Utilities need an outdoor wall enclosure with a seven-jaw socket for the plug-in watt-hour meter of a shop or small commercial building on three-phase, four-wire supply. One gloved worker changes the meter from the front, and the customer's supply must not drop meanwhile. It must be impossible to close the enclosure while current still goes round the meter. Only the utility may open it. It stands in rain (Type 3R).

The maker is a sheet-metal switchgear shop. Its presses cannot form one knockout inside another, nor raise a form in sheet by more than four thicknesses.

| Item | Target or limit (mm) |
|---|---|
| Volume | 20,000 a year |
| Rating | 600 V AC, 60 Hz, 200 A continuous; 10 kA fault |
| Spacing between poles and to earth | 9.5 through air, 12.7 over surfaces |
| Overall, shut | 370 wide, 560 high, 155 deep |
| Mass | 12 kg at most |
| Hand force to free the meter | 150 N at most |
| Meter blades, ANSI C12.10 | upright, 19 × 2.4; two rows 73 apart, each with blades 36.5 and 11.1 left and 36.5 right of centre; neutral blade 11.1 right, lower row; tips 39 behind the rim's seat |
| Meter dome | 160 across, 140 long, with a wider rim behind |
| Cables | 6 AWG to 350 kcmil: 4.7 to 17.3 bare, 19.7 over insulation |
| Top hub | 84 opening; four 1/4-20 screws on 114 × 60 |
| Conduit | 3 in through either side, back or bottom |
| Wall | holes 230 × 405 for 6 mm screws; at least 3 of air behind |
| Locking | wire seal, 9.5 padlock shackle, or barrel lock in a 22.2 hole |

The designer's answer:

**What the brief really asks**

Three load cases matter. The first is 200 A day and night: I hold copper to about 3.5 A/mm², so each phase needs 57 mm² everywhere. The second is a 10 kA fault, which tries to blow the jaws open. The third is the meter change, with 150 N of hand force and no break in supply.

**Freeing the meter without dropping the load**

Loose jumper leads could bridge each pole, but the jaws would still clamp the meter. At 130 N a jaw and a friction of 0.2, pulling it takes 6 × 2 × 130 × 0.2 = 312 N, twice the limit. A separate three-pole switch adds its own contacts and springs and still leaves the jaws tight.

So one lever both bridges and releases. Each phase jaw has a fixed copper contact and a brass rocker pivoted on it. A steel spring clip presses the rocker's front end against the meter blade. The rocker's tail lies 32 mm behind the pivot, against an upright of the fixed contact. Raising the lever turns three copper blades by 90° and wedges their ends under the tails. A blade 3.42 mm thick turns the rocker by atan(3.42/32) = 6.1°, which opens the jaw. The bridge is made before the grip goes, so no arc is drawn. This is no disconnect switch, and there is nothing to quench an arc. Lowered with the meter out, the lever would draw one in front of the worker, so a spring catch must hold it up until a seated meter frees it. Its place, its spring and the travel that the meter's rim gives it have still to be worked out.

The handle is 175 mm long. Down, it leans 20° forward and stays about 7 mm behind the cover. Raised, it stands over 90 mm proud of the cover's face, so the box cannot be closed on a bypassed meter.

**Copper for 200 A**

The fixed contacts are 3.04 mm copper strip. The leg is 30 mm wide, 91 mm². The narrowest neck, between the reliefs for the wings, is 18.9 × 3.04 = 57.5 mm², or 3.5 A/mm². The bypass blade has 59 mm² left beside its hub, but only 2 × 7.3 × 3.42 = 50 mm² at the ends of the rotor's keyways, or 4.0 A/mm². Its eye must widen or the keyways shorten until 57 mm² is left. Rockers are brass, and the clips are C45 steel hardened to 48 HRC, because the leaf must bend far in a short length.

**Aiming stiff cables at the hub**

A 350 kcmil cable hardly bends in this box, so the phase lugs are placed for it. The middle lugs sit on the centreline. The outer ones stand 47.6 mm to each side and turn 16° inward. Over the 147 mm up to the hub that moves the cable 42 mm, to within 6 mm of the hub's centre. The neutral lugs stand 135 mm to the left, so that cable must still bend.

A closed box lug would need the cable threaded in endways. These lugs are open at the front: lay the cable in, slide a nut in above it, and tighten an M16 screw. The nut passes 21.7 mm above the seat, 2 mm over the thickest insulation.

**Keeping 600 V apart**

One block of glass-filled polyester (BMC) carries all six phase jaws, so one mould sets the meter's pattern. Moulded dowels place each contact. Walls 4 mm thick at the foot stand between the poles, and a clear polycarbonate shield with funnelled slots covers the jaws. Nylon rotors moulded through the blades insulate them from the bare, earthed shaft. Each phase lug's bolt clamps through a headed steel sleeve, so no plastic lies in the joint to creep and loosen it.

The seventh jaw carries only the meter's voltage circuit. It is a thin spring-brass strap in a well of the shield, with a 12 AWG lead to the neutral bar.

**A cover that comes off over a 140 mm dome**

The meter could be held by a separate clamping ring, but the worker must open the cover for the lever anyway, so the ring would be one more part to seal. Here the cover's own raised ring, with an opening of 167 mm, traps the meter's rim against two steel supports.

A side hinge fails. The far edge of the opening is 248 mm from the hinge and has 3.5 mm to spare, so it meets a 160 mm dome after about 42 mm of travel, and the dome is 140 mm long. So the cover lifts off. Its top tucks 4.5 mm behind the cap's lip and two side pins rest on ledges in the box. It rocks out 7° at the bottom, slides down short ramps until the top is free, and is drawn forward. A stainless latch drops through a slotted ear below and takes the seal or padlock. A knockout is there for the barrel lock, but the catch behind it isn't in the model yet.

**The shell: rain, wall and conduit**

The shell is 1.52 mm galvanised steel, powder coated. Its 0.54 m² weighs 6.4 kg; 2 mm sheet would add 2.0 kg and break the mass limit. Overlaps shed rain, and a 90 mm gap in the bottom's front flange drains seepage. Four embossed bosses hold the back 6 mm off the wall, just within the four thicknesses that the presses can raise. Conduit knockouts lie side by side, since these presses cannot nest them. The side ones leave room for a 108 mm locknut with the cover on.

**Making 20,000 a year**

The box is cut and formed on a punch-laser machine and folded. Cap, cover, bottom and hub plate are stamped; embosses rise at 45°. Contacts, clips, supports and latch come from progressive dies, which ask for bend radii of about 0.8 thickness in copper and reliefs where bends meet. The block is compression moulded; rotors and shield are injection moulded with draft. Lugs and their nuts are sawn from extrusions. The lever is bent rod with two milled flats.

Screws, rivets, washers, sleeves and the shaft's push-on cap are bought.

**Order of assembly**

1. Weld ear, bottom, box and cap; coat them, masking threads and earthing spots.
2. Rivet rocker and clip into each fixed contact.
3. Screw the jaws to the block, bolt on the lugs, and drop in the rotors, their blades' tips greased.
4. Add the shield with the seventh jaw, then the supports, and push the shaft through.
5. Screw the block, neutral bar and ground lug into the box and connect the lead.
6. Fit the hub plate and hang the cover.

The whole block comes out from the front for service.

**Check against the brief**

- Volume: processes suit it; not costed.
- Size: met, within 370 × 560 × 155. 336 wide over cap and pin heads, about 506 high with the latch shut, 140 deep from bosses to latch grip.
- Mass: met, 10.5 kg of the 12 allowed.
- 200 A: missed until the jaws' spring leaf is longer, as told below. The fixed contacts hold 3.5 A/mm². The bypass blades reach 4.0, and the neutral bar reaches 200/(21 × 2.28) = 4.2 A/mm² for a few millimetres at its tapped hole, so both must gain copper too before this is met. Temperature rise is to be tested.
- 10 kA: to be tested. Blow-off on a single contact spot may come close to the 130 N clamp, so this is the thinnest margin.
- Spacing: to be tested. Neighbouring lugs stand 8.7 mm apart in a straight line, but through a solid wall; I estimate over 10 mm round it. The distances to earth and over surfaces have still to be worked out.
- Hand force: to be tested. I estimate 75 N greased, but near 145 N once the grease is gone. Latch and lever are to be tried in gloves, too.
- Meter blades: the jaws sit on the pattern. Release to about 3 mm is to be tested.
- Dome: not shown. As drawn, a straight 160 mm dome has only about 0.3 mm to spare. The tolerances of cover, supports and dome must be added up, and the opening or the tuck changed if they come to more.
- Air behind: met, with 3.3 mm at the least, behind the neutral bar's screws. With bosses of 4.5 mm, and screws of 10 mm for the block and 6 for the supports, the cap's rear lip would have only 2.98 mm and the ends of the screws through the back 1.0 to 2.5 mm. So the bosses rise 6 mm, and those screws are 8 and 5 mm long.
- Hub, conduit and wall pattern: met, with an 84 mm opening, screws on 114 × 60, 91 mm knockouts for 3 in conduit on both sides, back and bottom, and wall holes 230 × 405. Cables: the lugs take every size, as the seat is 19 mm wide for 17.3 and the screw reaches its floor for 4.7; bending the thickest neutral to the hub is to be tested. The latch's 9.6 mm hole leaves a 9.5 mm shackle only 0.1 mm, too little for tolerances, so it must be widened; seal slot and lock knockout are there, but nothing behind the knockout holds a barrel lock. So the barrel lock is missed: the bottom wall must gain a catch there, and its place and shape have to be worked out from the utility's own lock.
- Supply unbroken during the change: missed, since the lever can be lowered while the meter is out. The bridging itself is to be tested. No closing on a bypassed meter: met, since the raised handle blocks the cover.
- Rain: to be tested.

The spring leaf works close to yield at the ends of its slits when the jaw is released. I took that for a compact jaw, but a leaf that sets or cracks leaves a 200 A contact loose and burning hot. It must become longer at the same 130 N, by an amount still to be worked out, even if the jaw grows, and its life must be proved.

The model below still lacks five changes, the lever's catch, the barrel lock's catch, the longer leaf, more copper in bypass blades and neutral bar, and the wider padlock hole, and I won't release it without them.

design.py (build123d, millimetres) builds the pieces and their assembly, and ends with product, the parts list, where each made piece names the folder of its shop programs. Its other words: bodies: what moves as one, the first standing still; joins: how the copies of a body hold; joints: a tree, each at 0 in the pose drawn; after: joints that move first; holds_by: the pair that keeps a setting, or hand, or load; loose: taken away before the rest moves; stops: copies that meet at the end of a range; followers: pushed along until they touch; springs: their two ends; order: each copy with the way it comes from, and how far; show: about six seconds of the product at work; stands: false if it is held, hung or bolted down; mounted: what a wall, door or bench holds; yearly: how many are made in a year; spec: the ratings, loads, sizes and flows of such a product; turn: leaves its place by turning; tools: tool points with their payload; harnesses: wires and cables with their ends, holds and runs, cut to length. Part 1 of 2:

FILE: design.py
"""Ringless seven-jaw meter socket with lever bypass, 200 A, 600 V."""
from math import cos, radians, tan

from build123d import *

# Pieces are drawn as they hang: x to the right, y up from the meter's centre, z out from the back of the box.

UP, DOWN = (Align.CENTER, Align.CENTER, Align.MIN), (Align.CENTER, Align.CENTER, Align.MAX)
SIDES = (-1, 1)

# Enclosure, Type 3R, 16 gauge
T, R = 1.52, 1.5  # sheet, inside bend radius
BEND = T + R
WIDTH, TOP, BOTTOM = 330, 228, -255
FACE = 125  # front of the cover
BOX_W, BOX_D = 325.4, 122.8
LAP = 16  # flanges for spot welds
CAP_W, CAP_D, LIP = 336, FACE + 0.8 + T, 14
TUCK, ROCK = 4.5, 7  # the cover's lap behind the lip, and the degrees it rocks out to drop free over a 160 dome
RAMP = 14  # the notches fall away at this slope
COVER_TOP, COVER_FLANGE = TOP - LIP + TUCK, 17
OPENING, RING_D, RING_H = 167, 178, 6  # passes the meter's dome and traps its rim
LOCK_AT, LOCK_D, LOCK_H = (48, BOTTOM + 35), 22.2, 0.5  # knockout for a 7/8 in barrel lock
NOTCH_W, NOTCH_H = 36, 3.5
PIN_Y, PIN_Z, PIN_D, PIN_L, PIN_HEAD, PIN_HEAD_H = 178, 115.5, 5, 7, 10, 3
BEAD_D, BEAD_H = 6.5, 0.5  # staked up behind the cover's flange
MID = 60  # hub and bottom knockouts from the back
HUB_D, HUB_RIM_D, HUB_RIM_H = 84, 90, 2  # 3-5/16 in hub opening
HUB_SCREWS = [(x, y) for x in (-57, 57) for y in (-30, 30)]
HUB_THREAD, HUB_PITCH, HUB_SCREW_L = 6.35, 1.27, 12.7  # 1/4-20 UNC, long enough for a cast hub's flange
PLATE_W, PLATE_D, DOME_W, DOME_R, DOME_H = 134, 110, 92, 20, 3
BOSSES = [(x, y) for x in (-115, 115) for y in (-215, 190)]  # wall screws
BOSS_D, BOSS_H, BOSS_HOLE = 16, 6, 7  # just under four thicknesses high
KNOCK_H, KNOCK_Y, KNOCK_Z = 1.2, -183, 57  # sheared nearly through
LOCKNUT_D = 108  # UL 514B, 3 in conduit: it lies flat on either face of the box's side
CONDUIT = {0.5: 22.2, 1.5: 50, 2: 63, 2.5: 76, 3: 91}
BACK_KNOCKS = [(0, KNOCK_Y, CONDUIT[3]), (-100, -155, CONDUIT[2]), (100, -155, CONDUIT[1.5])]  # x, y, d
BOTTOM_KNOCKS = [(-102, 0, CONDUIT[3]), (0, 10, CONDUIT[2.5]), (102, 0, CONDUIT[3]), (-52, -38, CONDUIT[0.5])]
COLLAR_H = 1.5  # tapped collars
LABEL_T = 0.15
WARNING, WARNING_AT, CAUTION, CAUTION_AT = (49, 31), (137.3, BOTTOM + 17), (29.5, 29.5), (7.8, 34.3)

# Latch, about its rivet
LATCH_T, LATCH_AT, LATCH_END, LATCH_SHUT, LATCH_OPEN = 1.21, (32, BOTTOM + 6), 8, 33, 55
PADLOCK_AT, PADLOCK_D = (-32, 1.7), 9.6  # 3/8 in shackle
SEAL_AT, SEAL_SLOT = (-31, 9.8), (8.5, 2.2)
GRIP_X, GRIP_Y, GRIP_H = (-36, -14), 19.5, 9
LATCH_RIVET, LATCH_WASHER, LATCH_WASHER_H = 4, 14.5, 1.4
SHOULDER_D, WAVE_T, WAVE_ROOM = 5, 0.5, 0.7  # the rivet's shoulder leaves the wave washer room to spring
EAR_W, EAR_IN, EAR_OUT, EAR_SLOT = 31, 30, 8, (20, 3)  # depth and slot

# Jaws, about the middle of the meter blade at the height of the pivot; +x is the side of the moving contact
BLADE_T, ROW = 2.4, 36.5  # ANSI C12.10: upright blades 19 x 2.4, the outer ones 73 apart
INNER = 11.1  # middle pole to the left, seventh jaw to the right
POLES = [(-ROW, -1), (-INNER, 1), (ROW, 1)]  # x, and the way it faces
PIVOT_X, PIVOT_Z, PIVOT_D, PIVOT_HOLE = 7.5, 84, 3, 3.1
CU, CU_R = 3.04, 2.5  # copper strip, inside bend radius: 57 mm2 or more all the way, for 200 A
JAW_W = 30  # a flat for the whole blade between the wings' bends
WING_TOP, MOUTH = 16.5, 18  # both contacts flare from the mouth up
WING_X, WING_LOW, FOOT = 11.5, -15, -45  # heights
PEG_AT, PEG_D, PEG_H = (6, -10), 3, 1.5  # keys the clip
UPRIGHT_X, UPRIGHT_TOP, UPRIGHT_END, FLARE = 21.4, -21, 22, 20  # bypass contact, heights
FOOT_SCREW_AT, FOOT_SCREW, WAIST_X = (8, 24.5), 4, -4.2
DOWEL_AT, DOWEL_D = (7, -6), 6  # moulded on the base, it holds the jaw on the meter's pattern
ROCKER_T, ROCKER_R, ROCKER_W = 2.28, 1.9, 23.4
REST, OPEN = 3.5, 6.3  # degrees that it leans in when empty, and rocks from there to released
RELIEF = 0.4  # its face stands off the meter blade at the pivot, so that a released jaw frees the blade's tip too
TAIL, TAIL_R, TAIL_OUT, TAIL_IN = 32, 14, 45, 37
CLIP_T, CLIP_R, CLIP_X, CLIP_TOP, CLIP_LOW = 1.52, 2.3, 13.3, 19, -16.5  # heights
CLIP_W = JAW_W + 0.2 + 2 * CLIP_T
LEAF_W, LEAF_ROOT, LEAF_TIP, LEAF_ANGLE, SLIT = 13.5, -5, 16, 28, 4.5  # wide, round-ended slits ease the leaf's root
LEAF_FREE = 3  # degrees of preload: takes up the pivot's play and clamps a meter blade with about 130 N

# Lay-in lugs, UL 486B, 6 AWG to 350 kcmil
LUG_AT, LUG_ANGLE, TONGUE = (INNER, 44), 16, 26
LUG_W, LUG_L, LUG_H, LUG_FLOOR, LUG_LIP, LUG_TAP = 36, 26, 48, 16, 2, 11  # heights
SET_D, SET_L, POINT_R = 16, 35, 12  # oval point, ASME B18.3.6M
SEAT_W, SEAT_R = 19, POINT_R + 0.3  # the point nests in the seat and leaves no room for the smallest cable's strands
GROOVE_W, GROOVE_Z, HOOK = 24.8, (37.5, 43), 20  # the nut passes over a cable's insulation and hooks the walls inward
NUT_W, NUT_TOP, NUT_PLAY = 19.6, 49, 0.2
WASHER_D, WASHER_T = 14, 1.5
SLEEVE_D, SLEEVE_L = 12, 6  # through the base's deck, so that no plastic lies in the lug's bolted joint
SLEEVE_HEAD, SLEEVE_HEAD_T, SLEEVE_RECESS = 16, 2, 2.2  # the head takes the conical washer's rim, just clear of the deck

SHAFT_D, SHAFT_Z, FLATS, SHAFT_LEAD = 12, PIVOT_Z - TAIL, 8, 2.5
HANDLE_X, HANDLE_L, HANDLE_R, LEAN, THROW = 122, 175, 18, 20, 90
BYPASS_T, BYPASS_W, BYPASS_L, BYPASS_EYE = 3.42, 20, 74, 37
BEVEL_W, BEVEL_ANGLE, BEVEL_FROM = 5, 15, 22  # lead-in on both faces of each leading edge
ROTOR_L, ROTOR_FLANGE, ROTOR_WALL, HUB_WALL, ROTOR_PLAY = 20, 30, 2.5, 3.3, 0.05
KEYWAY = (3.6, 24)  # across the blade's hole
BYPASS_X = [x + way * (UPRIGHT_X - BYPASS_T / 2) for x, way in POLES]

# Meter supports
SUPPORT_X, SUPPORT_W, SUPPORT_TOP = 79.5, 39, 123
WING_H, WING_L, WING_ANGLE = 9, 22, 28
FLANGE_W, FLANGE_TOPS = 13, (54, 95)  # lower and upper flange, sizes
TAB_W, TAB_END, TAB_SCREW, TAB_BOSS = 12.6, 60, 67.5, 13
SUPPORT_SCREWS, SUPPORT_FOOT = [(97, -14), (97, 14)], 25
SHAFT_END = -SUPPORT_X - 7.5
FLAT_END = BYPASS_X[2] + ROTOR_L / 2 + 0.5

BASE_W, BASE_L, BASE_WALL, DRAFT = 150, 208, 4, 1
SEAT_Z = PIVOT_Z + FOOT - CU
DECK_TOP, DECK_LOW = SHAFT_Z - BYPASS_W / 2, SEAT_Z - SLEEVE_L  # the bypass blades land on the deck
BARRIER_X, BARRIER_TOP, SHAFT_GAP = 23.7, 90, 6.5
GUARD_X, GUARD_Y, GUARD_L = 72, 62, 68  # walls between the outer lugs and the hand on the lever
POST_SCREWS, POST_W = [(s * BARRIER_X, -10.8) for s in SIDES], 9
BASE_SCREWS, BASE_EAR = [(x, y) for x in (-84, 84) for y in (-62, 62)], 5

# Shield
SHIELD_T, SHIELD_TOP, TROUGH_Z = 2, 108.5, 98  # heights
PANEL, WINGS, TROUGH_X, TROUGH_W = (51, 147), (132, 84), (18, 73), 28.6
SLOT_L, SLOT_LEAD = 21, 1.4  # the slots steer the meter's blades in between the jaws' wings
GATE_AT = (-12.5, 0)
CUP_H, CUP_FLOOR = 10, 2.2

# Seventh jaw, neutral and earth
STRAP_T, STRAP_R, STRAP_W, STRAP_STEP, SEVENTH_L = 0.76, 1.55, 10, -24, 13.5
STRAP_SCREW_Y, TERMINAL_Y, STRAP_COLLAR = -13, 6.3, 1.2
M5_FLATS, M5_NUT = 8, 4.7  # ISO 4032 nut under the strap's terminal
LEAD_D, EYE_R, EYE_TAIL, EYE_TURN = 2, 4.4, 8, 270  # 12 AWG, looped under each terminal screw
WELL_Y, WELL_L, WELL_Z = -37, 26.5, 83  # takes a blade 39 behind the supports
BAR_T, BAR_R = 2.28, 1.9
NEUTRAL_X, NEUTRAL_TOP, NEUTRAL_LUG, BOND_Y = -135, 17, 27, 57
EARTH_AT, EARTH_W, EARTH_L, EARTH_H, EARTH_TONGUE, EARTH_Y = (137, -95), 16, 14, 27, 5, 16
EARTH_WIRE, EARTH_WIRE_Z = 8.5, 16  # the wire passes over the fixing screw's head
DIMPLE_D, DIMPLE_H = 4, 0.9  # keep the ground lug from turning
DIMPLES = [(EARTH_AT[0] + s * (EARTH_W + DIMPLE_D + 0.4) / 2, EARTH_AT[1] + EARTH_Y + 4) for s in SIDES]
LEAD_WAY = [(-32, -17.5, 111), (-58, -20, 111), (-84, -26, 110.5), (-102, -18, 95), (-108, 0, 55), (-110, 0, 28)]
BACK_SCREWS = (BASE_SCREWS + [(s * x, y) for s in SIDES for x, y in SUPPORT_SCREWS]
               + [(NEUTRAL_X, s * BOND_Y) for s in SIDES] + [EARTH_AT])


def polar(length, angle):
    return Vector(length, 0).rotate(Axis.Z, angle)


def bent(corners, t=T, r=R):
    """Section of a strip that is bent at the corners of its middle line, to one inside radius or one for each."""
    with BuildSketch() as section:
        with BuildLine():
            FilletPolyline(*corners, radius=[each + t / 2 for each in r] if isinstance(r, list) else r + t / 2)
        trace(line_width=t)
    return section.sketch


def rounded(*corners):
    """Outline through corners (x, y), or (x, y, radius) where it is round."""
    with BuildSketch() as outline:
        Polygon(*[corner[:2] for corner in corners], align=None)
        for x, y, radius in (corner for corner in corners if len(corner) == 3):
            fillet(outline.vertices().sort_by_distance((x, y, 0))[0], radius)
    return outline.sketch


# Forms in sheet. Each rises from the face on which it is located.
def emboss(d, h):
    Cone(d / 2 + h, d / 2, h, align=UP)
    with Locations((0, 0, -T)):
        Cone(d / 2 + h, d / 2, h, align=UP, mode=Mode.SUBTRACT)


def half_shear(d, h, t=T):
    Cylinder(d / 2, h, align=UP)
    with Locations((0, 0, -t)):
        Cylinder(d / 2, h, align=UP, mode=Mode.SUBTRACT)


def collar(d, h=COLLAR_H, t=T):
    Cylinder((d + t) / 2, h, align=UP)
    Cylinder(d / 2, 2 * (h + t), mode=Mode.SUBTRACT)


def make_box():
    side, top = (BOX_W - T) / 2, TOP - T - BEND
    with BuildPart() as box:
        with BuildSketch(Plane.XZ.offset(-top)):
            add(bent([(-side, BOX_D), (-side, T / 2), (side, T / 2), (side, BOX_D)]))
        extrude(amount=top - BOTTOM)
        with BuildSketch(Plane.XY.offset(10)):  # tabs under the cap
            for s in SIDES:
                add(bent([(s * side, top - 5), (s * side, TOP - 1.5 * T), (s * (side - LAP), TOP - 1.5 * T)]))
        extrude(amount=BOX_D - 26)
        with BuildSketch(Plane.YZ):  # bare notches that carry and earth the cover by its pins, and room for its top edge to rock
            with Locations((TOP, BOX_D)):
                RectangleRounded(2 * (LIP + 3), 8, 2)
            with Locations((PIN_Y, PIN_Z)):  # a short ledge, then the ramp down which the cover drops
                add(rounded((-2.6, 2, 2), (-2.6, -3.5, 1), (3.5, -3.5, 1), (3.5, 8), (-2.6 - 6 / tan(radians(RAMP)), 8)))
        extrude(amount=BOX_W, both=True, mode=Mode.SUBTRACT)
        with Locations([Pos(at) * Rot(180, 0, 0) for at in BOSSES]):
            emboss(BOSS_D, BOSS_H)
            Cylinder(BOSS_HOLE / 2, 4 * BOSS_H, mode=Mode.SUBTRACT)
        with Locations([Pos(at) * Rot(180, 0, 0) for at in BACK_SCREWS]):
            collar(6)
        with Locations([(x, y, T) for x, y in DIMPLES]):
            half_shear(DIMPLE_D, DIMPLE_H)
        with Locations([Pos(s * (BOX_W / 2 - T), KNOCK_Y, KNOCK_Z) * Rot(0, -s * 90, 0) for s in SIDES]):
            half_shear(CONDUIT[3], KNOCK_H)
        for x, y, d in BACK_KNOCKS:
            with Locations((x, y, T)):
                half_shear(d, KNOCK_H)
    return box.part


def make_top_cap():
    """Lies flat, its top on z = 0, the hub at the origin and the front lip toward -y."""
    side, back, front = (CAP_W - T) / 2, MID + T / 2, MID - CAP_D + T / 2
    with BuildPart() as cap:
        with BuildSketch(Plane.YZ):
            add(bent([(front, -LIP), (front, -T / 2), (back, -T / 2), (back, -LIP)]))
        extrude(amount=CAP_W / 2 - BEND, both=True)
        with BuildSketch(Plane.XZ.offset(-MID - T + BEND)):
            add(bent([(-side, -LIP), (-side, -T / 2), (side, -T / 2), (side, -LIP)]))
        extrude(amount=CAP_D + T - 2 * BEND)
        with Locations([(0, y, -BEND) for y in (front, back)]):  # the lips' ends close the corners
            Box(CAP_W, T, LIP - BEND, align=DOWN)
        emboss(HUB_RIM_D, HUB_RIM_H)
        Hole(HUB_D / 2)
        with Locations([Pos(x, y, -T) * Rot(180, 0, 0) for x, y in HUB_SCREWS]):
            collar(HUB_THREAD)
    return cap.part


def make_hub_plate():
    with BuildPart() as plate:
        with BuildSketch():
            RectangleRounded(PLATE_W, PLATE_D, 8)
            with Locations(HUB_SCREWS):
                Circle(3.5, mode=Mode.SUBTRACT)
        extrude(amount=T)
        for z, mode in ((T, Mode.ADD), (0, Mode.SUBTRACT)):  # dome over the cap's rain rim
            with BuildSketch(Plane.XY.offset(z)):
                RectangleRounded(DOME_W + 2 * DOME_H, DOME_W + 2 * DOME_H, DOME_R + DOME_H)
            extrude(amount=DOME_H, taper=45, mode=mode)
    return plate.part


def make_bottom_wall():
    """Lies flat, its underside on z = 0 and the front toward -y. The gap in the front flange drains the box."""
    side, back, front = BOX_W / 2 - 1.5 * T, MID - 1.5 * T, MID - BOX_D + T / 2
    half = side + T / 2 - BEND
    with BuildPart() as wall:
        with BuildSketch(Plane.YZ):
            add(bent([(front, LAP), (front, T / 2), (back, T / 2), (back, LAP)]))
        extrude(amount=half, both=True)
        with Locations((0, front - T / 2, 0)):
            Box(90, 2 * BEND, LAP, align=UP, mode=Mode.SUBTRACT)
        with BuildSketch(Plane.XZ.offset(-back - T / 2 + BEND)):
            add(bent([(-side, LAP), (-side, T / 2), (side, T / 2), (side, LAP)]))
        extrude(amount=back - front + T - 2 * BEND)
        for x, y, d in BOTTOM_KNOCKS:
            with Locations((x, y, T)):
                half_shear(d, KNOCK_H)
    return wall.part


def make_hasp_ear():
    """The cover's face stands on y = 0."""
    with BuildPart() as ear:
        with BuildSketch():
            with Locations((0, (EAR_IN - EAR_OUT) / 2)):
                RectangleRounded(EAR_W, EAR_IN + EAR_OUT, 3)
            with Locations((0, -LATCH_T / 2)):
                RectangleRounded(*EAR_SLOT, 0.7, mode=Mode.SUBTRACT)
        extrude(amount=LATCH_T)
    return ear.part


def make_cover():
    """Its face lies on z = 0."""
    side = (WIDTH - T) / 2
    with BuildPart() as cover:
        with BuildSketch(Plane.XZ.offset(-COVER_TOP)):
            add(bent([(-side, -COVER_FLANGE), (-side, -T / 2), (side, -T / 2), (side, -COVER_FLANGE)]))
        extrude(amount=COVER_TOP - BOTTOM)
        emboss(RING_D, RING_H)
        with Locations(LOCK_AT):
            half_shear(LOCK_D, LOCK_H)
        with BuildSketch():
            Circle(OPENING / 2)
            with Locations((0, BOTTOM)):
                RectangleRounded(NOTCH_W, 2 * NOTCH_H, 0.8)
            with Locations(LATCH_AT):
                Circle(SHOULDER_D / 2 + 0.05)
        extrude(amount=RING_H, both=True, mode=Mode.SUBTRACT)
        with Locations(Pos(0, PIN_Y, PIN_Z - FACE) * Rot(0, 90, 0)):
            Cylinder(PIN_D / 2, WIDTH, mode=Mode.SUBTRACT)
        with BuildSketch(Plane.YZ):  # the flanges clear a locknut on a side knockout
            with Locations((KNOCK_Y, KNOCK_Z - FACE)):
                RectangleRounded(LOCKNUT_D / 2, LOCKNUT_D + 2, 3)
        extrude(amount=WIDTH, both=True, mode=Mode.SUBTRACT)
    return cover.part


def make_cover_pin(staked=True):
    with BuildPart() as pin:
        length = PIN_L if staked else PIN_L + BEAD_H * (BEAD_D**2 / PIN_D**2 - 1)
        with BuildSketch(Plane.XZ):
            add(rounded((0, -length), (PIN_D / 2, -length, 0.5), (PIN_D / 2, 0), (PIN_HEAD / 2, 0),
                        (PIN_HEAD / 2 - 0.8, PIN_HEAD_H, 3.4), (0, PIN_HEAD_H)))
        revolve(axis=Axis.Z)
        if staked:
            with Locations((0, 0, -T)):
                Cylinder(BEAD_D / 2, BEAD_H, align=DOWN)
    return pin.part


def make_latch():
    """Shut, the edge between tongue and rivet lies on the hasp ear."""
    low, high = [Vector(x, BOTTOM + LATCH_T - LATCH_AT[1]).rotate(Axis.Z, -LATCH_SHUT) for x in (-12, -25)]
    top, tip = GRIP_Y - 2 * LATCH_T, -4.6
    with BuildPart() as latch:
        with BuildSketch():
            add(rounded((GRIP_X[0], top), (-40.4, 6, 15), (-40, tip, 6), (-24.2, tip, 6), (-24.2, 4, 10), (high.X, high.Y, 0.7),
                        (low.X, low.Y, 1), (-14, -1, 1.5), (-4.6, -6.5), (4.2, 6.8), (GRIP_X[1], top)))
            Circle(LATCH_END)
            Circle(SHOULDER_D / 2 + 0.1, mode=Mode.SUBTRACT)
            with Locations(PADLOCK_AT):
                Circle(PADLOCK_D / 2, mode=Mode.SUBTRACT)
            with Locations(SEAL_AT):
                SlotOverall(*SEAL_SLOT, rotation=-LATCH_SHUT, mode=Mode.SUBTRACT)
        extrude(amount=LATCH_T)
        with BuildSketch(Plane.YZ.offset(GRIP_X[0])):  # finger grip
            add(bent([(top - 0.5, LATCH_T / 2), (GRIP_Y - LATCH_T / 2, LATCH_T / 2), (GRIP_Y - LATCH_T / 2, GRIP_H)], LATCH_T, LATCH_T))
        extrude(amount=GRIP_X[1] - GRIP_X[0])
    return latch.part


def foot_outline(angle):
    """The flat foot of a fixed contact, with the tongue for its lug."""
    side, end, wide = TONGUE / 2, LUG_L / 2, LUG_W / 2 - 2
    a, b, c, d = [tuple(Vector(LUG_AT) + Vector(corner).rotate(Axis.Z, angle))[:2]
                  for corner in ((side, -end), (side, end), (-wide, end), (-wide, -5))]
    root, edge, half = -2, UPRIGHT_X - CU_R, JAW_W / 2
    return rounded((root, -half), (15.5, -half, 2), (15.5, 0, 1.5), (edge, 0), (edge, UPRIGHT_END + 3.5, 1.5), (*a, 2), (*b, 2), (*c, 2),
                   (*d, 5), (WAIST_X, FOOT_SCREW_AT[1], 3), (-8, half + CU + 3, 1.5), (-8, half + CU, 1.5), (root, half + CU, 1.5))


def make_fixed_contact(angle, hand):
    web, half, foot, upright = -(BLADE_T + CU) / 2, JAW_W / 2, FOOT - CU / 2, UPRIGHT_X + CU / 2
    neck = half - CU - CU_R
    with BuildPart() as contact:
        with BuildSketch(Plane.XY.offset(WING_LOW)):  # web and wings
            add(bent([(WING_X, CU / 2 - half), (web, CU / 2 - half), (web, half - CU / 2), (WING_X, half - CU / 2)], CU, CU_R))
        extrude(amount=WING_TOP - WING_LOW)
        with BuildSketch(Plane.XZ):
            add(rounded((-5, WING_LOW), (WING_X, WING_LOW, 1.5), (WING_X, 6, 3), (6, WING_TOP, 2), (-5, WING_TOP)))
            with Locations((PIVOT_X, 0)):
                Circle(PIVOT_HOLE / 2, mode=Mode.SUBTRACT)
        extrude(amount=half, both=True, mode=Mode.INTERSECT)
        with Locations([Pos(PEG_AT[0], s * half, PEG_AT[1]) * Rot(-s * 90, 0, 0) for s in SIDES]):
            half_shear(PEG_D, PEG_H, CU)
        with BuildSketch(Plane.XZ):  # lead-in for the meter's blade
            add(bent([(web, WING_TOP), (web, MOUTH), Vector(web, MOUTH) + polar(4, 115)], CU, CU_R))
        extrude(amount=neck, both=True)
        with Locations((web, 0, WING_LOW)):
            Box(CU, 2 * neck, CU, align=DOWN)
        with BuildSketch(Plane.XZ):  # leg
            add(bent([(web, WING_LOW - CU), (web, WING_LOW - 7), (-6.9, foot), (0, foot)], CU, CU_R))
        extrude(amount=half, both=True)
        with BuildSketch(Plane.XY.offset(FOOT)):
            add(foot_outline(angle))
            with Locations(LUG_AT):
                Circle(3.3, mode=Mode.SUBTRACT)
            with Locations(DOWEL_AT):
                Circle(DOWEL_D / 2 + 0.1, mode=Mode.SUBTRACT)
        extrude(amount=-CU)
        with Locations((*FOOT_SCREW_AT, FOOT)):
            collar(FOOT_SCREW, t=CU)
        with BuildSketch(Plane.XZ):  # upright for the bypass blade
            add(bent([(15, foot), (upright, foot), (upright, UPRIGHT_TOP)], CU, CU_R))
        extrude(amount=-UPRIGHT_END)
        with BuildSketch(Plane.XY.offset(UPRIGHT_TOP)):  # its free end, flared to lead the blade in
            knee = Vector(upright, -8.5)
            add(bent([(upright, 5), knee, knee + polar(5, FLARE - 90)], CU, CU_R))
        extrude(amount=FOOT + 4 - UPRIGHT_TOP)
    return contact.part if hand > 0 else contact.part.mirror(Plane.XZ)


def make_moving_contact():
    """About its pivot, its gripping face upright."""
    web, half = (BLADE_T + ROCKER_T) / 2 + RELIEF - PIVOT_X, (ROCKER_W - ROCKER_T) / 2
    mid_r, turn = TAIL_R + ROCKER_T / 2, radians(TAIL_OUT + TAIL_IN) / 2
    crown = Vector(UPRIGHT_X - PIVOT_X - TAIL_R - ROCKER_T, -TAIL).rotate(Axis.Z, -REST)
    apex = crown + polar(mid_r / cos(turn), (TAIL_OUT - TAIL_IN) / 2)
    knee, lip = Vector(web, apex.Y + (apex.X - web) / tan(radians(TAIL_OUT))), Vector(web, MOUTH)
    edge = WING_X - PIVOT_X
    with BuildPart() as rocker:
        with BuildSketch(Plane.XY.offset(-6)):  # wings
            add(bent([(edge, -half), (web, -half), (web, half), (edge, half)], ROCKER_T, ROCKER_R))
        extrude(amount=23)
        with BuildSketch(Plane.XZ):
            add(rounded((-9, -6), (edge, -6, 2), (edge, 5, 3), (0, 17, 1), (-9, 17)))
            Circle(PIVOT_HOLE / 2, mode=Mode.SUBTRACT)
        extrude(amount=ROCKER_W, both=True, mode=Mode.INTERSECT)
        with BuildSketch(Plane.XZ):  # lead-in, gripping face and curved tail
            add(bent([lip + polar(3.6, 70), lip, knee, apex, apex + polar(mid_r * tan(turn) + 2.4, -90 - TAIL_IN)],
                     ROCKER_T, [ROCKER_R, ROCKER_R, TAIL_R]))
        extrude(amount=ROCKER_W / 2 - ROCKER_T - ROCKER_R, both=True)
    return rocker.part


def make_spring_clip():
    """About the pivot. The leaf bears on the moving contact's back, the cheeks' slots on the pegs."""
    back, half, front = CLIP_X - PIVOT_X + CLIP_T / 2, (CLIP_W - CLIP_T) / 2, -4
    tip = Vector(BLADE_T / 2 + RELIEF + ROCKER_T - PIVOT_X, LEAF_TIP).rotate(Axis.Z, REST) + polar(CLIP_T / 2, LEAF_ANGLE)
    with BuildPart() as clip:
        with BuildSketch(Plane.XY.offset(CLIP_LOW)):
            add(bent([(front, -half), (back, -half), (back, half), (front, half)], CLIP_T, CLIP_R))
        extrude(amount=CLIP_TOP - CLIP_LOW)
        with BuildSketch(Plane.XZ):
            add(rounded((front, CLIP_LOW, 1.5), (9, CLIP_LOW), (9, CLIP_TOP), (front, CLIP_TOP, 1.5)))
            Circle(PIVOT_HOLE / 2, mode=Mode.SUBTRACT)
            with Locations((PEG_AT[0] - PIVOT_X + PEG_D / 2 - 5, PEG_AT[1])):
                SlotOverall(10, PEG_D + 0.3, mode=Mode.SUBTRACT)
        extrude(amount=CLIP_W, both=True, mode=Mode.INTERSECT)
        with Locations((back, 0, LEAF_ROOT)):
            Box(2 * CLIP_T, LEAF_W + 2 * SLIT, 30, align=UP, mode=Mode.SUBTRACT)
        with Locations([Pos(back, s * (LEAF_W + SLIT) / 2, LEAF_ROOT) * Rot(0, 90, 0) for s in SIDES]):  # the slits end round
            Cylinder(SLIT / 2, 2 * CLIP_T, mode=Mode.SUBTRACT)
        with BuildSketch(Plane.XZ):
            add(bent([(back, LEAF_ROOT), (back, tip.Y - (back - tip.X) / tan(radians(LEAF_ANGLE))), tip], CLIP_T, CLIP_R))
        extrude(amount=LEAF_W / 2, both=True)
    return clip.part


def ledge(x):
    """A point on the slanted face by which lug and slide nut hook together."""
    return x, GROOVE_Z[1] + (x - GROOVE_W / 2) * tan(radians(HOOK))


def lug_section():
    half, lip, mouth, groove = LUG_W / 2, TONGUE / 2 + 0.2, NUT_W / 2 + NUT_PLAY, GROOVE_W / 2
    with BuildSketch() as seat:
        Circle(SEAT_R)
        Rectangle(SEAT_W, 3 * SEAT_R, mode=Mode.INTERSECT)
        with PolarLocations(SEAT_R, 4, 240, 80):  # serrations that bite through the cable's oxide
            Circle(0.5)
    with BuildSketch() as section:
        add(rounded((0, 0), (half, 0, 1), (half, LUG_H, 2.5), (mouth, LUG_H, 1), (*ledge(mouth), 0.4), (*ledge(groove), 0.4),
                    (groove, GROOVE_Z[0], 0.8), (SEAT_W / 2, GROOVE_Z[0], 1), (SEAT_W / 2, LUG_FLOOR + SEAT_R), (0, LUG_FLOOR + SEAT_R)))
        mirror(about=Plane.YZ)
        add(rounded((lip, 2), (lip, -LUG_LIP, 0.5), (half, -LUG_LIP, 1), (half, 2)))  # lies against the tongue's edge
        with Locations((0, LUG_FLOOR + SEAT_R)):
            add(seat.sketch, mode=Mode.SUBTRACT)
    return section.sketch


def make_lug():
    with BuildPart() as lug:
        with BuildSketch(Plane.XZ):
            add(lug_section())
        extrude(amount=LUG_L / 2, both=True)
        Cylinder(3, LUG_TAP, align=UP, mode=Mode.SUBTRACT)  # M6, blind
        Cylinder(2.5, LUG_TAP + 1.5, align=UP, mode=Mode.SUBTRACT)
    return lug.part


def nut_section():
    half, low = GROOVE_W / 2 - NUT_PLAY, GROOVE_Z[0] + NUT_PLAY
    with BuildSketch() as section:
        add(rounded((0, low), (half, low, 0.8), (*ledge(half), 0.4), (*ledge(NUT_W / 2), 0.4), (NUT_W / 2, NUT_TOP, 0.5), (0, NUT_TOP)))
        mirror(about=Plane.YZ)
    return section.sketch


def make_slide_nut():
    with BuildPart() as nut:
        with BuildSketch(Plane.XZ):
            add(nut_section())
        extrude(amount=LUG_L / 2, both=True)
        Cylinder(SET_D / 2, NUT_TOP, align=UP, mode=Mode.SUBTRACT)  # M16
    return nut.part


# Each jaw's place, its lug's angle and its hand: line side first, from the left
JAWS = [(Pos(x, row * ROW, PIVOT_Z) * Rot(0, 0, 90 - 90 * way), LUG_ANGLE if abs(x) == ROW else 0, row * way)
        for row in (1, -1) for x, way in POLES]
FOOT_SCREWS = [at * Pos(FOOT_SCREW_AT[0], hand * FOOT_SCREW_AT[1], DECK_LOW - PIVOT_Z) for at, _, hand in JAWS]
LUGS = [at * Pos(LUG_AT[0], hand * LUG_AT[1], FOOT) * Rot(0, 0, hand * angle) for at, angle, hand in JAWS]
NEUTRAL_LUGS = [Pos(NEUTRAL_X, s * NEUTRAL_LUG, NEUTRAL_TOP) for s in SIDES]


def make_base_block():
    with BuildPart() as base:
        with BuildSketch(Plane.XY.offset(T)):
            RectangleRounded(BASE_W, BASE_L, 8)
        extrude(amount=DECK_TOP - T, taper=DRAFT)
        with BuildSketch(Plane.XY.offset(T)):  # ears
            with Locations([(0, y) for x, y in BASE_SCREWS if x > 0]):
                SlotCenterToCenter(2 * BASE_SCREWS[-1][0], 20)
        extrude(amount=BASE_EAR, taper=DRAFT)
        with BuildSketch(Plane.XY.offset(T)):  # a hollow behind each pole
            RectangleRounded(BASE_W - 2 * BASE_WALL, BASE_L - 2 * BASE_WALL, 4)
            with GridLocations(2 * BARRIER_X, 0, 2, 1):
                Rectangle(BASE_WALL - 1, BASE_L, mode=Mode.SUBTRACT)
            with Locations((0, BYPASS_W / 2 + (DECK_LOW - T) * tan(radians(DRAFT)))):  # rib that stops the blades, lever down
                Rectangle(BASE_W, BASE_WALL - 1, align=(Align.CENTER, Align.MIN), mode=Mode.SUBTRACT)
        extrude(amount=DECK_LOW - T, taper=DRAFT, mode=Mode.SUBTRACT)
        with BuildSketch(Plane.XY.offset(DECK_TOP)):  # barriers between the poles
            length = BASE_L / 2 - 2 - SHAFT_GAP
            with GridLocations(2 * BARRIER_X, length + 2 * SHAFT_GAP + 2, 2, 2):
                Rectangle(BASE_WALL, length)
            with GridLocations(2 * GUARD_X, 2 * GUARD_Y, 2, 2):
                Rectangle(BASE_WALL, GUARD_L)
        extrude(amount=BARRIER_TOP - DECK_TOP, taper=DRAFT)
        with BuildSketch(Plane.XY.offset(DECK_TOP)):  # posts for the shield
            with Locations(POST_SCREWS):
                RectangleRounded(POST_W, POST_W, 2)
        extrude(amount=TROUGH_Z - SHIELD_T - DECK_TOP, taper=DRAFT * 0.6)
        with Locations([(x, y, TROUGH_Z - SHIELD_T) for x, y in POST_SCREWS]):
            Hole(1.4, 12.5)
        for places, size in (([at * Pos(4.7, hand * 9.7) for at, _, hand in JAWS], (27.4, 50.6)),
                             ([at * Pos(14, hand * 17.3) for at, _, hand in JAWS], (28, 35.4)), (LUGS, (LUG_W + 0.5, LUG_L + 2))):
            with BuildSketch(Plane.XY.offset(DECK_TOP)):  # pockets for the feet, their uprights and the lugs
                with Locations([Pos(at.position.X, at.position.Y) * Rot(at.orientation) for at in places]):
                    RectangleRounded(*size, 1)
            extrude(amount=SEAT_Z - DECK_TOP, taper=DRAFT, mode=Mode.SUBTRACT)
        with Locations([at * Pos(DOWEL_AT[0], hand * DOWEL_AT[1], SEAT_Z - PIVOT_Z) for at, _, hand in JAWS]):
            Cylinder(DOWEL_D / 2, CU - 0.2, align=UP)
        with BuildSketch(Plane.XY.offset(DECK_TOP)):  # cradles that hold the rotors in line for the shaft
            with Locations([(x, 0) for x in BYPASS_X]):
                RectangleRounded(BYPASS_T + 2 * ROTOR_WALL + 1.4, 23, 0.5)
        extrude(amount=SHAFT_Z - ROTOR_FLANGE / 2 - 0.3 - DECK_TOP, taper=DRAFT, mode=Mode.SUBTRACT)
        with BuildSketch(Plane.XY.offset(DECK_TOP)):  # slots that guide the bypass blades
            with Locations([(x, BYPASS_EYE / 2 + 0.5) for x in BYPASS_X]):
                Rectangle(BYPASS_T + 1.8, (BYPASS_L + BYPASS_EYE) / 2 + 1, align=(Align.CENTER, Align.MAX))
        extrude(amount=DECK_LOW - DECK_TOP, taper=DRAFT, mode=Mode.SUBTRACT)
        with Locations(LUGS):
            Hole(SLEEVE_D / 2 + 0.2)
            with Locations((0, 0, -CU - SLEEVE_L)):
                Cylinder(SLEEVE_HEAD / 2 + 0.3, SLEEVE_RECESS, align=UP, mode=Mode.SUBTRACT)
        with Locations(FOOT_SCREWS):
            Hole(FOOT_SCREW / 2 + 0.15)
        with Locations(BASE_SCREWS):
            Hole(3.3)
    return base.part


def make_shield():
    under, trough_l = SHIELD_TOP - SHIELD_T, TROUGH_X[1] - TROUGH_X[0] + 10
    top, inside = [Plane((0, 0, z), (1, 0, 0), (0, 0, -1)) for z in (SHIELD_TOP, under)]  # these look toward the wall
    with BuildPart() as shield:
        with BuildSketch(top):
            Rectangle(*PANEL)
            RectangleRounded(*WINGS, 10)
            with GridLocations(2 * (ROW + 9), WINGS[1], 2, 2):
                RectangleRounded(6, 8, 1.5)
        extrude(amount=SHIELD_T)
        with BuildSketch(inside):  # barriers that stand on those of the base
            with GridLocations(PANEL[0] - SHIELD_T, PANEL[1] / 2 + 15, 2, 2):
                Rectangle(SHIELD_T, PANEL[1] / 2 - 15)
        extrude(amount=under - BARRIER_TOP, taper=DRAFT * 0.6)
        with BuildSketch(inside):  # skirts and ribs
            with GridLocations(WINGS[0] - SHIELD_T, 46, 2, 2):
                Rectangle(SHIELD_T, 18)
            with GridLocations(2 * ROW, 33, 2, 2):
                Rectangle(1.5, 4)
            with GridLocations(2 * (ROW + 4), 37, 2, 2):
                Rectangle(34, 1.4)
        extrude(amount=under - TROUGH_Z, taper=DRAFT)
        for wall, mode in ((SHIELD_T, Mode.ADD), (0, Mode.SUBTRACT)):  # troughs across the wings
            with BuildSketch(top):
                with GridLocations(2 * TROUGH_X[0] + trough_l, 0, 2, 1):
                    RectangleRounded(trough_l + 2 * wall, TROUGH_W + 2 * wall, 1 + wall)
            extrude(amount=SHIELD_TOP - TROUGH_Z + wall, taper=DRAFT, mode=mode)
        with BuildSketch(top):  # opens their outer ends
            Rectangle(2 * TROUGH_X[1], 2 * PANEL[1])
        extrude(amount=SHIELD_TOP - BARRIER_TOP, taper=DRAFT, mode=Mode.INTERSECT)
        for wall, mode in ((1.6, Mode.ADD), (0, Mode.SUBTRACT)):  # well that parts the seventh jaw from the middle pole
            with BuildSketch(top):
                with Locations((INNER, -WELL_Y)):
                    RectangleRounded(STRAP_W + 1 + 2 * wall, WELL_L + 2 * wall, 0.4 + wall)
            extrude(amount=SHIELD_TOP - WELL_Z + wall, taper=DRAFT * 0.6, mode=mode)
        with Locations([(s * TAB_SCREW, 0, TROUGH_Z) for s in SIDES]):  # bosses for the supports' screws
            Cone(4.6, 4.8, TAB_BOSS, align=DOWN)
            Cone(1.9, 2.05, TAB_BOSS, align=DOWN, mode=Mode.SUBTRACT)
        with Locations((*GATE_AT, under)):  # dimple under the gate
            Cone(3, 3.6, 0.6, align=DOWN)
        with Locations((INNER, STRAP_SCREW_Y, under)):  # cup that hides the strap screw's head from the middle pole
            Cone(6.4, 6.5, CUP_H, align=DOWN)
        with Locations((INNER, STRAP_SCREW_Y, under - CUP_FLOOR)):
            Cone(5.1, 5, CUP_H - CUP_FLOOR, align=DOWN, mode=Mode.SUBTRACT)
        with Locations((INNER, TERMINAL_Y, under)):  # trap for the terminal's nut
            Cone(6.2, 6.3, M5_NUT, align=DOWN)
        with BuildSketch(top):
            with Locations((INNER, -TERMINAL_Y)):
                RegularPolygon(M5_FLATS / 2 + 0.2, 6, major_radius=False, rotation=30)
        extrude(amount=M5_NUT + 0.3, taper=DRAFT * 0.6, mode=Mode.SUBTRACT)
        with Locations([(INNER, y) for y in (STRAP_SCREW_Y, TERMINAL_Y)]):
            Hole(3.1)
        with Locations(POST_SCREWS):
            Hole(1.95)
        with GridLocations(2 * ROW, 0, 2, 1):
            Hole(5.25)
        for lead, depth, taper in ((SLOT_LEAD, SLOT_LEAD, 45), (0, SHIELD_T, 0)):  # blade slots, funnelled
            with BuildSketch(top):
                for x, way in POLES:
                    width = 9.8 if abs(x) == ROW else 5.6
                    with Locations([(x + way * (width / 2 - 2.9), s * ROW) for s in SIDES]):
                        RectangleRounded(width + 2 * lead, SLOT_L + 2 * lead, 0.6 + lead)
            extrude(amount=depth, taper=taper, mode=Mode.SUBTRACT)
        with BuildSketch(Plane.XY.offset(under)):  # sight window, room at the middle lugs
            with Locations((-5.5, 10.5)):
                RectangleRounded(19, 16, 1)
            with GridLocations(0, PANEL[1], 1, 2):
                RectangleRounded(23, 13, 3)
        extrude(amount=SHIELD_T, mode=Mode.SUBTRACT)
    return shield.part


def make_seventh_jaw():
    """The strap's underside lies on z = 0."""
    t, floor, leaf = STRAP_T, WELL_Z - SHIELD_TOP + STRAP_T / 2, (STRAP_W - STRAP_T) / 2
    neck = STRAP_W / 2 - t - STRAP_R
    with BuildPart() as jaw:
        with BuildSketch(Plane.YZ):
            add(bent([(TERMINAL_Y + 6, t / 2), (STRAP_STEP - 0.8, t / 2), (STRAP_STEP - 0.8, floor), (-49, floor), (-49, floor + 6)], t, STRAP_R))
        extrude(amount=STRAP_W / 2, both=True)
        with Locations([(s * (neck + 5), -ROW, floor) for s in SIDES]):  # reliefs
            Box(10, SEVENTH_L + 2.4, 2 * t, mode=Mode.SUBTRACT)
        with BuildSketch(Plane.XZ.offset(ROW)):  # two leaves that grip the meter's neutral blade
            half = [(leaf, floor), (leaf, floor + 8), (0.7, -4.5), (3.2, -0.5)]
            add(bent([(-x, z) for x, z in half[::-1]] + half, t, STRAP_R))
        extrude(amount=SEVENTH_L / 2, both=True)
        with Locations(Pos(0, STRAP_SCREW_Y) * Rot(180, 0, 0)):
            collar(5, STRAP_COLLAR, t)
        with Locations((0, TERMINAL_Y)):
            Hole(2.65)
    return jaw.part


def make_bypass_lever():
    """The shaft lies along x with its flats level, the handle toward -y."""
    with BuildPart() as lever:
        with BuildLine() as path:
            FilletPolyline((SHAFT_END, 0), (HANDLE_X, 0), (HANDLE_X, -HANDLE_L), radius=HANDLE_R)
        with BuildSketch(Plane.YZ.offset(SHAFT_END)):
            Circle(SHAFT_D / 2)
        sweep(path=path.line)
        chamfer([face.edge() for face in lever.faces().filter_by(GeomType.PLANE)], SHAFT_LEAD)
        with Locations([(FLAT_END, 0, s * (FLATS + SHAFT_D) / 2) for s in SIDES]):
            Box(FLAT_END - SHAFT_END, SHAFT_D, SHAFT_D, align=(Align.MAX, Align.CENTER, Align.CENTER), mode=Mode.SUBTRACT)
    return lever.part


def hub_section():
    with BuildSketch() as section:
        RectangleRounded(SHAFT_D + 2 * HUB_WALL, FLATS + 2 * HUB_WALL, 5, rotation=-LEAN)
    return section.sketch


def blade_hole():
    with BuildSketch() as hole:
        add(hub_section())
        RectangleRounded(*KEYWAY, 1.2, rotation=-LEAN)
    return hole.sketch


def make_bypass_blade(bevelled=True):
    """About the shaft, which runs along z."""
    edge, face = BYPASS_W / 2, BYPASS_T / 2
    with BuildPart() as blade:
        with BuildSketch() as outline:
            RectangleRounded(BYPASS_W, BYPASS_L, 6)
            Circle(BYPASS_EYE / 2)
            fillet(outline.vertices().filter_by(lambda v: abs(Vector(v).length - BYPASS_EYE / 2) < 0.01 and abs(v.Y) > 1), 5)
            add(blade_hole(), mode=Mode.SUBTRACT)
        extrude(amount=face, both=True)
        for turn in (0, 180) if bevelled else ():
            with BuildSketch(Plane.XZ.rotated((0, 0, turn)).offset(-BEVEL_FROM)):
                Polygon((edge - BEVEL_W, face), (edge, face - BEVEL_W * tan(radians(BEVEL_ANGLE))), (edge, face), align=None)
                mirror(about=Plane.XZ)
            extrude(amount=-BYPASS_L / 2, mode=Mode.SUBTRACT)
    return blade.part


def make_rotor():
    """Moulded through the blade's hole and keyways."""
    with BuildPart() as rotor:
        with BuildSketch(Plane.XY.offset(BYPASS_T / 2)):
            Circle(ROTOR_FLANGE / 2)
        extrude(amount=ROTOR_WALL, taper=DRAFT)
        extrude(hub_section(), ROTOR_L / 2, taper=DRAFT)
        extrude(blade_hole(), BYPASS_T / 2)
        with BuildSketch():  # bore, close on the shaft's two flats
            Circle(SHAFT_D / 2 + ROTOR_PLAY)
            Rectangle(2 * SHAFT_D, FLATS + 2 * ROTOR_PLAY, rotation=-LEAN, mode=Mode.INTERSECT)
        extrude(amount=ROTOR_L / 2, taper=-DRAFT * 0.55, mode=Mode.SUBTRACT)
        mirror(about=Plane.XY)
    return rotor.part


def make_meter_support(side):
    """Carries the meter's rim and the shaft. Two flanges stiffen it."""
    x, half = SUPPORT_X, SUPPORT_W / 2
    corner, tab = half + (R + T / 2) * tan(radians(WING_ANGLE) / 2), TROUGH_Z + T / 2
    with BuildPart() as support:
        with BuildSketch(Plane.XZ):
            add(bent([(x, SUPPORT_TOP), (x, 1.5 * T), (x + SUPPORT_FOOT, 1.5 * T)]))
        extrude(amount=half, both=True)
        with BuildSketch(Plane.XY.offset(SUPPORT_TOP)):
            tip = Vector(x, corner) + polar(WING_L, 90 + WING_ANGLE)
            add(bent([(tip.X, -tip.Y), (x, -corner), (x, corner), tip]))
        extrude(amount=-WING_H)
        for s, top in zip(SIDES, FLANGE_TOPS):
            with BuildSketch(Plane.XY.offset(top)):
                add(bent([(x, 0), (x, s * (half + R + T / 2)), (x + FLANGE_W, s * (half + R + T / 2))]))
            extrude(amount=10 - top)
        with Locations((x, 0, TROUGH_Z + BEND)):  # window from which the tab is lanced
            Box(2 * T, TAB_W + 4, x - TAB_END + 3, align=DOWN, mode=Mode.SUBTRACT)
        with BuildSketch(Plane.XZ):
            add(bent([(x, tab + 5), (x, tab), (TAB_END, tab)]))
        extrude(amount=TAB_W / 2, both=True)
        with Locations((TAB_SCREW, 0)):
            Hole(2.6)
        with Locations(SUPPORT_SCREWS):
            Hole(3.3)
        with Locations(Pos(x, 0, SHAFT_Z) * Rot(0, 90, 0)):
            Cylinder(SHAFT_D / 2 + 0.1, 2 * T, mode=Mode.SUBTRACT)
    return support.part if side > 0 else support.part.mirror(Plane.YZ)


def make_neutral_bar():
    with BuildPart() as bar:
        with BuildSketch(Plane.YZ):
            half = [(NEUTRAL_LUG + 17, NEUTRAL_TOP - BAR_T / 2), (NEUTRAL_LUG + 17, T + BAR_T / 2), (BOND_Y + 9, T + BAR_T / 2)]
            add(bent([(-y, z) for y, z in half[::-1]] + half, BAR_T, BAR_R))
        extrude(amount=TONGUE / 2, both=True)
        with Locations([(0, s * y) for s in SIDES for y in (NEUTRAL_LUG, BOND_Y)]):
            Hole(3.3)
        with Locations(Pos(0, 0, NEUTRAL_TOP - BAR_T) * Rot(180, 0, 0)):
            collar(5, t=BAR_T)
    return bar.part


def make_lead_eye():
    """Runs clockwise round its screw, so that tightening closes it."""
    with BuildPart() as eye:
        with BuildLine() as path:
            Line((-EYE_TAIL, EYE_R), (0, EYE_R))
            CenterArc((0, 0), EYE_R, 90, -EYE_TURN)
        with BuildSketch(Plane.YZ.offset(-EYE_TAIL)):
            with Locations((EYE_R, 0)):
                Circle(LEAD_D / 2)
        sweep(path=path.line)
    return eye.part


def earth_section():
    near, far = EARTH_Y - EARTH_L / 2, EARTH_Y + EARTH_L / 2
    return rounded((-8, 0, 0.5), (far, 0, 0.5), (far, EARTH_H, 1), (near, EARTH_H, 1), (near, EARTH_TONGUE, 1.5), (-8, EARTH_TONGUE, 1))


def make_ground_lug():
    """14 to 2 AWG; about its fixing screw."""
    with BuildPart() as lug:
        with BuildSketch(Plane.YZ):
            add(earth_section())
        extrude(amount=EARTH_W / 2, both=True)
        Hole(3.3)
        with Locations(Pos(0, EARTH_Y, EARTH_WIRE_Z) * Rot(90, 0, 0)):
            Cylinder(EARTH_WIRE / 2, EARTH_L, mode=Mode.SUBTRACT)
        with Locations((0, EARTH_Y, EARTH_H)):
            Cylinder(3, EARTH_H - EARTH_WIRE_Z, align=DOWN, mode=Mode.SUBTRACT)  # M6
    return lug.part


def make_label(size):
    with BuildPart() as label:
        with BuildSketch():
            RectangleRounded(*size, 1)
        extrude(amount=LABEL_T)
    return label.part


# Bought parts
def make_pan_screw(d, length, head, height, slotted=False, point=0.6):
    with BuildPart() as screw:
        with BuildSketch(Plane.XZ):
            add(rounded((0, -length), (d / 2 - min(point, 0.4 * d), -length), (d / 2, point - length), (d / 2, 0), (head / 2, 0),
                        (head / 2, height, 0.55 * height), (0, height)))
        revolve(axis=Axis.Z)
        with Locations([Pos(0, 0, height) * Rot(0, 0, angle) for angle in ((0,) if slotted else (0, 90))]):
            Box(head if slotted else head / 2, d / 4, height, mode=Mode.SUBTRACT)
    return screw.part


def make_hex_bolt(d, length, flats, height):
    with BuildPart() as bolt:
        with BuildSketch():
            RegularPolygon(flats / 2, 6, major_radius=False)
        extrude(amount=height)
        Cylinder(d / 2, length, align=DOWN)
    return bolt.part


def make_hex_nut(d, flats, height):
    with BuildPart() as nut:
        with BuildSketch():
            RegularPolygon(flats / 2, 6, major_radius=False)
            Circle(d / 2, mode=Mode.SUBTRACT)
        extrude(amount=height)
    return nut.part


def make_set_screw(d, length):
    with BuildPart() as screw:
        Cylinder(d / 2, length, align=DOWN)
        chamfer(screw.edges().filter_by(GeomType.CIRCLE), 0.6)
        with BuildSketch():
            RegularPolygon(d / 4, 6, major_radius=False)
        extrude(amount=-0.39 * length, mode=Mode.SUBTRACT)
    return screw.part


def make_lug_screw():
    """Its oval point stands on z = 0."""
    with BuildPart() as screw:
        with Locations((0, 0, SET_L)):
            add(make_set_screw(SET_D, SET_L))
        with BuildSketch(Plane.XZ):
            add(rounded((0, 0), (POINT_R, 0, POINT_R - 0.01), (POINT_R, SET_L), (0, SET_L)))
        revolve(axis=Axis.Z, mode=Mode.INTERSECT)
    return screw.part


def make_pivot_rivet():
    with BuildPart() as rivet:
        with BuildSketch(Plane.XZ):
            add(rounded((0, 1.8), (2.6, 1.8, 1.7), (2.6, 0), (PIVOT_D / 2, 0), (PIVOT_D / 2, -CLIP_W), (2.6, -CLIP_W),
                        (2.6, -CLIP_W - 1.8, 1.7), (0, -CLIP_W - 1.8)))
        revolve(axis=Axis.Z)
    return rivet.part


def make_latch_rivet():
    """As set: its head inside the cover, its rolled end on the washer."""
    step, grip, r = T + LATCH_T + WAVE_ROOM, T + LATCH_T + LATCH_WASHER_H, LATCH_RIVET / 2
    with BuildPart() as rivet:
        with BuildSketch(Plane.XZ):
            add(rounded((0, -1.2), (4.5, -1.2, 1), (4.5, 0), (SHOULDER_D / 2, 0), (SHOULDER_D / 2, step), (r, step), (r, grip), (3, grip),
                        (3, grip + 1, 0.8), (1.3, grip + 1, 0.8), (1.3, step), (0, step)))
        revolve(axis=Axis.Z)
    return rivet.part


def make_latch_washer():
    rim, h, bore = LATCH_WASHER / 2, LATCH_WASHER_H, LATCH_RIVET / 2 + 0.1
    with BuildPart() as washer:
        with BuildSketch(Plane.XZ):
            add(rounded((bore, WAVE_ROOM), (rim - 1.7, WAVE_ROOM), (rim - 1, 0.3), (rim, 0.3), (rim - 1.3, h, 1), (bore, h)))
        revolve(axis=Axis.Z)
    return washer.part


def make_washer(bore, outside, t):
    with BuildPart() as washer:
        Cylinder(outside / 2, t, align=UP)
        Hole(bore / 2)
    return washer.part


def make_sleeve():
    with BuildPart() as sleeve:
        Cylinder(SLEEVE_D / 2, SLEEVE_L, align=UP)
        with Locations((0, 0, SLEEVE_L)):
            Cylinder(SLEEVE_HEAD / 2, SLEEVE_HEAD_T, align=DOWN)
        Hole(3.2)
    return sleeve.part


def make_push_nut():
    teeth = SHAFT_D / 2 - 0.04
    with BuildPart() as nut:
        with BuildSketch(Plane.XZ):
            add(rounded((teeth, 1.2), (12.5, 0), (12.5, 9.4, 5.5), (0, 9.4), (0, 9), (12.1, 9, 5.1), (12.1, 0.6), (teeth, 1.7)))
        revolve(axis=Axis.Z)
    return nut.part

WALL = Pos(0, 0, LATCH_END - LATCH_AT[1]) * Rot(90, 0, 0)
FLIP = Rot(180, 0, 0)
LEVEL = Rot(-90, 0, 0)  # for the pieces that lie flat
HUB = WALL * Pos(0, TOP, MID) * LEVEL
COVER = WALL * Pos(0, 0, FACE)
PIVOTS = [WALL * at * Pos(PIVOT_X, 0) for at, _, _ in JAWS]
ALL_LUGS = [WALL * at for at in LUGS + NEUTRAL_LUGS]
BOLTS = [at * Pos(0, 0, -depth) * FLIP for at, depth in zip(ALL_LUGS, 6 * [CU + SLEEVE_L] + 2 * [BAR_T])]
BONDS = [WALL * Pos(NEUTRAL_X, s * BOND_Y, T + BAR_T) for s in SIDES] + [WALL * Pos(*EARTH_AT, T + EARTH_TONGUE)]
ROTORS = [WALL * Pos(x, 0, SHAFT_Z) * Plane.YZ.location for x in BYPASS_X]
EYES = [WALL * Pos(INNER, TERMINAL_Y, SHIELD_TOP + STRAP_T + LEAD_D / 2) * Rot(0, 0, 40),
        WALL * Pos(NEUTRAL_X, 0, NEUTRAL_TOP + LEAD_D / 2) * Rot(0, 0, 180)]

if __name__ == "__main__":
    outer_rh, outer_lh = make_fixed_contact(LUG_ANGLE, 1), make_fixed_contact(LUG_ANGLE, -1)
    rocker, clip, rivet, pin = make_moving_contact(), make_spring_clip(), make_pivot_rivet(), make_cover_pin()
    lug, nut, set_screw = make_lug(), make_slide_nut(), make_lug_screw()
    washer, sleeve, rotor, blade = make_washer(6.4, WASHER_D, WASHER_T), make_sleeve(), make_rotor(), make_bypass_blade()
    long_bolt, short_bolt, hub_screw = make_hex_bolt(6, 20, 10, 4), make_hex_bolt(6, 12, 10, 4), make_pan_screw(HUB_THREAD, HUB_SCREW_L, 12.5, 4.4)
    long_screw, short_screw, foot_screw = make_pan_screw(6, 10, 12, 4.6), make_pan_screw(6, 5, 12, 4.6), make_pan_screw(FOOT_SCREW, 10, 8, 3.1)
    shield_screw, slotted_screw = make_pan_screw(3.5, 13, 6.6, 2.9, point=2.8), make_pan_screw(4.8, 13, 9.5, 3, True, 3)
    terminal_screw, middle_screw = make_pan_screw(5, 8, 9.5, 3, True), make_pan_screw(6, 8, 12, 4.6)
    assembly = Compound(children=[
        WALL * make_box(),  # Box-1
        HUB * make_top_cap(),  # Top cap-1
        HUB * make_hub_plate(),  # Hub plate-1
        *[HUB * Pos(x, y, T) * hub_screw for x, y in HUB_SCREWS],  # Hub screw
        WALL * Pos(0, BOTTOM + LATCH_T, MID) * LEVEL * make_bottom_wall(),  # Bottom wall-1
        WALL * Pos(0, BOTTOM, FACE) * LEVEL * make_hasp_ear(),  # Hasp ear-1
        COVER * make_cover(),  # Cover-1
        *[WALL * Pos(s * WIDTH / 2, PIN_Y, PIN_Z) * Rot(0, s * 90, 0) * pin for s in SIDES],  # Cover pin
        COVER * Pos(LATCH_AT) * make_latch(),  # Latch-1
        COVER * Pos(*LATCH_AT, LATCH_T) * make_washer(5.3, 10, WAVE_T),  # Wave washer-1
        COVER * Pos(*LATCH_AT, LATCH_T) * make_latch_washer(),  # Cup washer-1
        COVER * Pos(*LATCH_AT, -T) * make_latch_rivet(),  # Latch rivet-1
        COVER * Pos(WARNING_AT) * make_label(WARNING),  # Warning label-1
        WALL * make_base_block(),  # Base block-1
        *[WALL * Pos(x, y, T + BASE_EAR) * middle_screw for x, y in BASE_SCREWS],  # Block screw
        *[WALL * at * outer_rh for at, angle, hand in JAWS if angle and hand > 0],  # Outer contact RH
        *[WALL * at * outer_lh for at, angle, hand in JAWS if angle and hand < 0],  # Outer contact LH
        WALL * JAWS[1][0] * make_fixed_contact(0, 1),  # Middle contact RH-1
        WALL * JAWS[4][0] * make_fixed_contact(0, -1),  # Middle contact LH-1
        *[at * Rot(0, -REST, 0) * rocker for at in PIVOTS],  # Moving contact
        *[at * clip for at in PIVOTS],  # Spring clip
        *[at * Pos(0, CLIP_W / 2) * LEVEL * rivet for at in PIVOTS],  # Pivot rivet
        *[WALL * at * FLIP * foot_screw for at in FOOT_SCREWS],  # Foot screw
        *[at * lug for at in ALL_LUGS],  # Lug
        *[at * nut for at in ALL_LUGS],  # Slide nut
        *[at * Pos(0, 0, LUG_FLOOR) * set_screw for at in ALL_LUGS],  # Lug screw
        *[at * Pos(0, 0, -CU) * FLIP * sleeve for at in ALL_LUGS[:6]],  # Sleeve
        *[at * washer for at in BOLTS + BONDS],  # Conical washer
        *[at * Pos(0, 0, WASHER_T) * long_bolt for at in BOLTS[:6]],  # Lug bolt
        *[at * Pos(0, 0, WASHER_T) * short_bolt for at in BOLTS[6:]],  # Neutral lug bolt
        WALL * Pos(0, 0, SHAFT_Z) * Rot(-LEAN, 0, 0) * make_bypass_lever(),  # Bypass lever-1
        *[at * rotor for at in ROTORS],  # Rotor
        *[at * blade for at in ROTORS],  # Bypass blade
        WALL * Pos(-SUPPORT_X - T / 2 - 0.3, 0, SHAFT_Z) * Rot(0, -90, 0) * make_push_nut(),  # Push nut-1
        WALL * make_meter_support(-1),  # Left support-1
        WALL * make_meter_support(1),  # Right support-1
        *[WALL * Pos(s * x, y, 2 * T) * short_screw for s in SIDES for x, y in SUPPORT_SCREWS],  # Support screw
        *[WALL * Pos(s * TAB_SCREW, 0, TROUGH_Z + T) * Rot(0, 0, 45) * slotted_screw for s in SIDES],  # Slotted screw
        WALL * make_shield(),  # Shield-1
        *[WALL * Pos(x, y, TROUGH_Z) * shield_screw for x, y in POST_SCREWS],  # Shield screw
        WALL * Pos(*CAUTION_AT, SHIELD_TOP) * make_label(CAUTION),  # Caution label-1
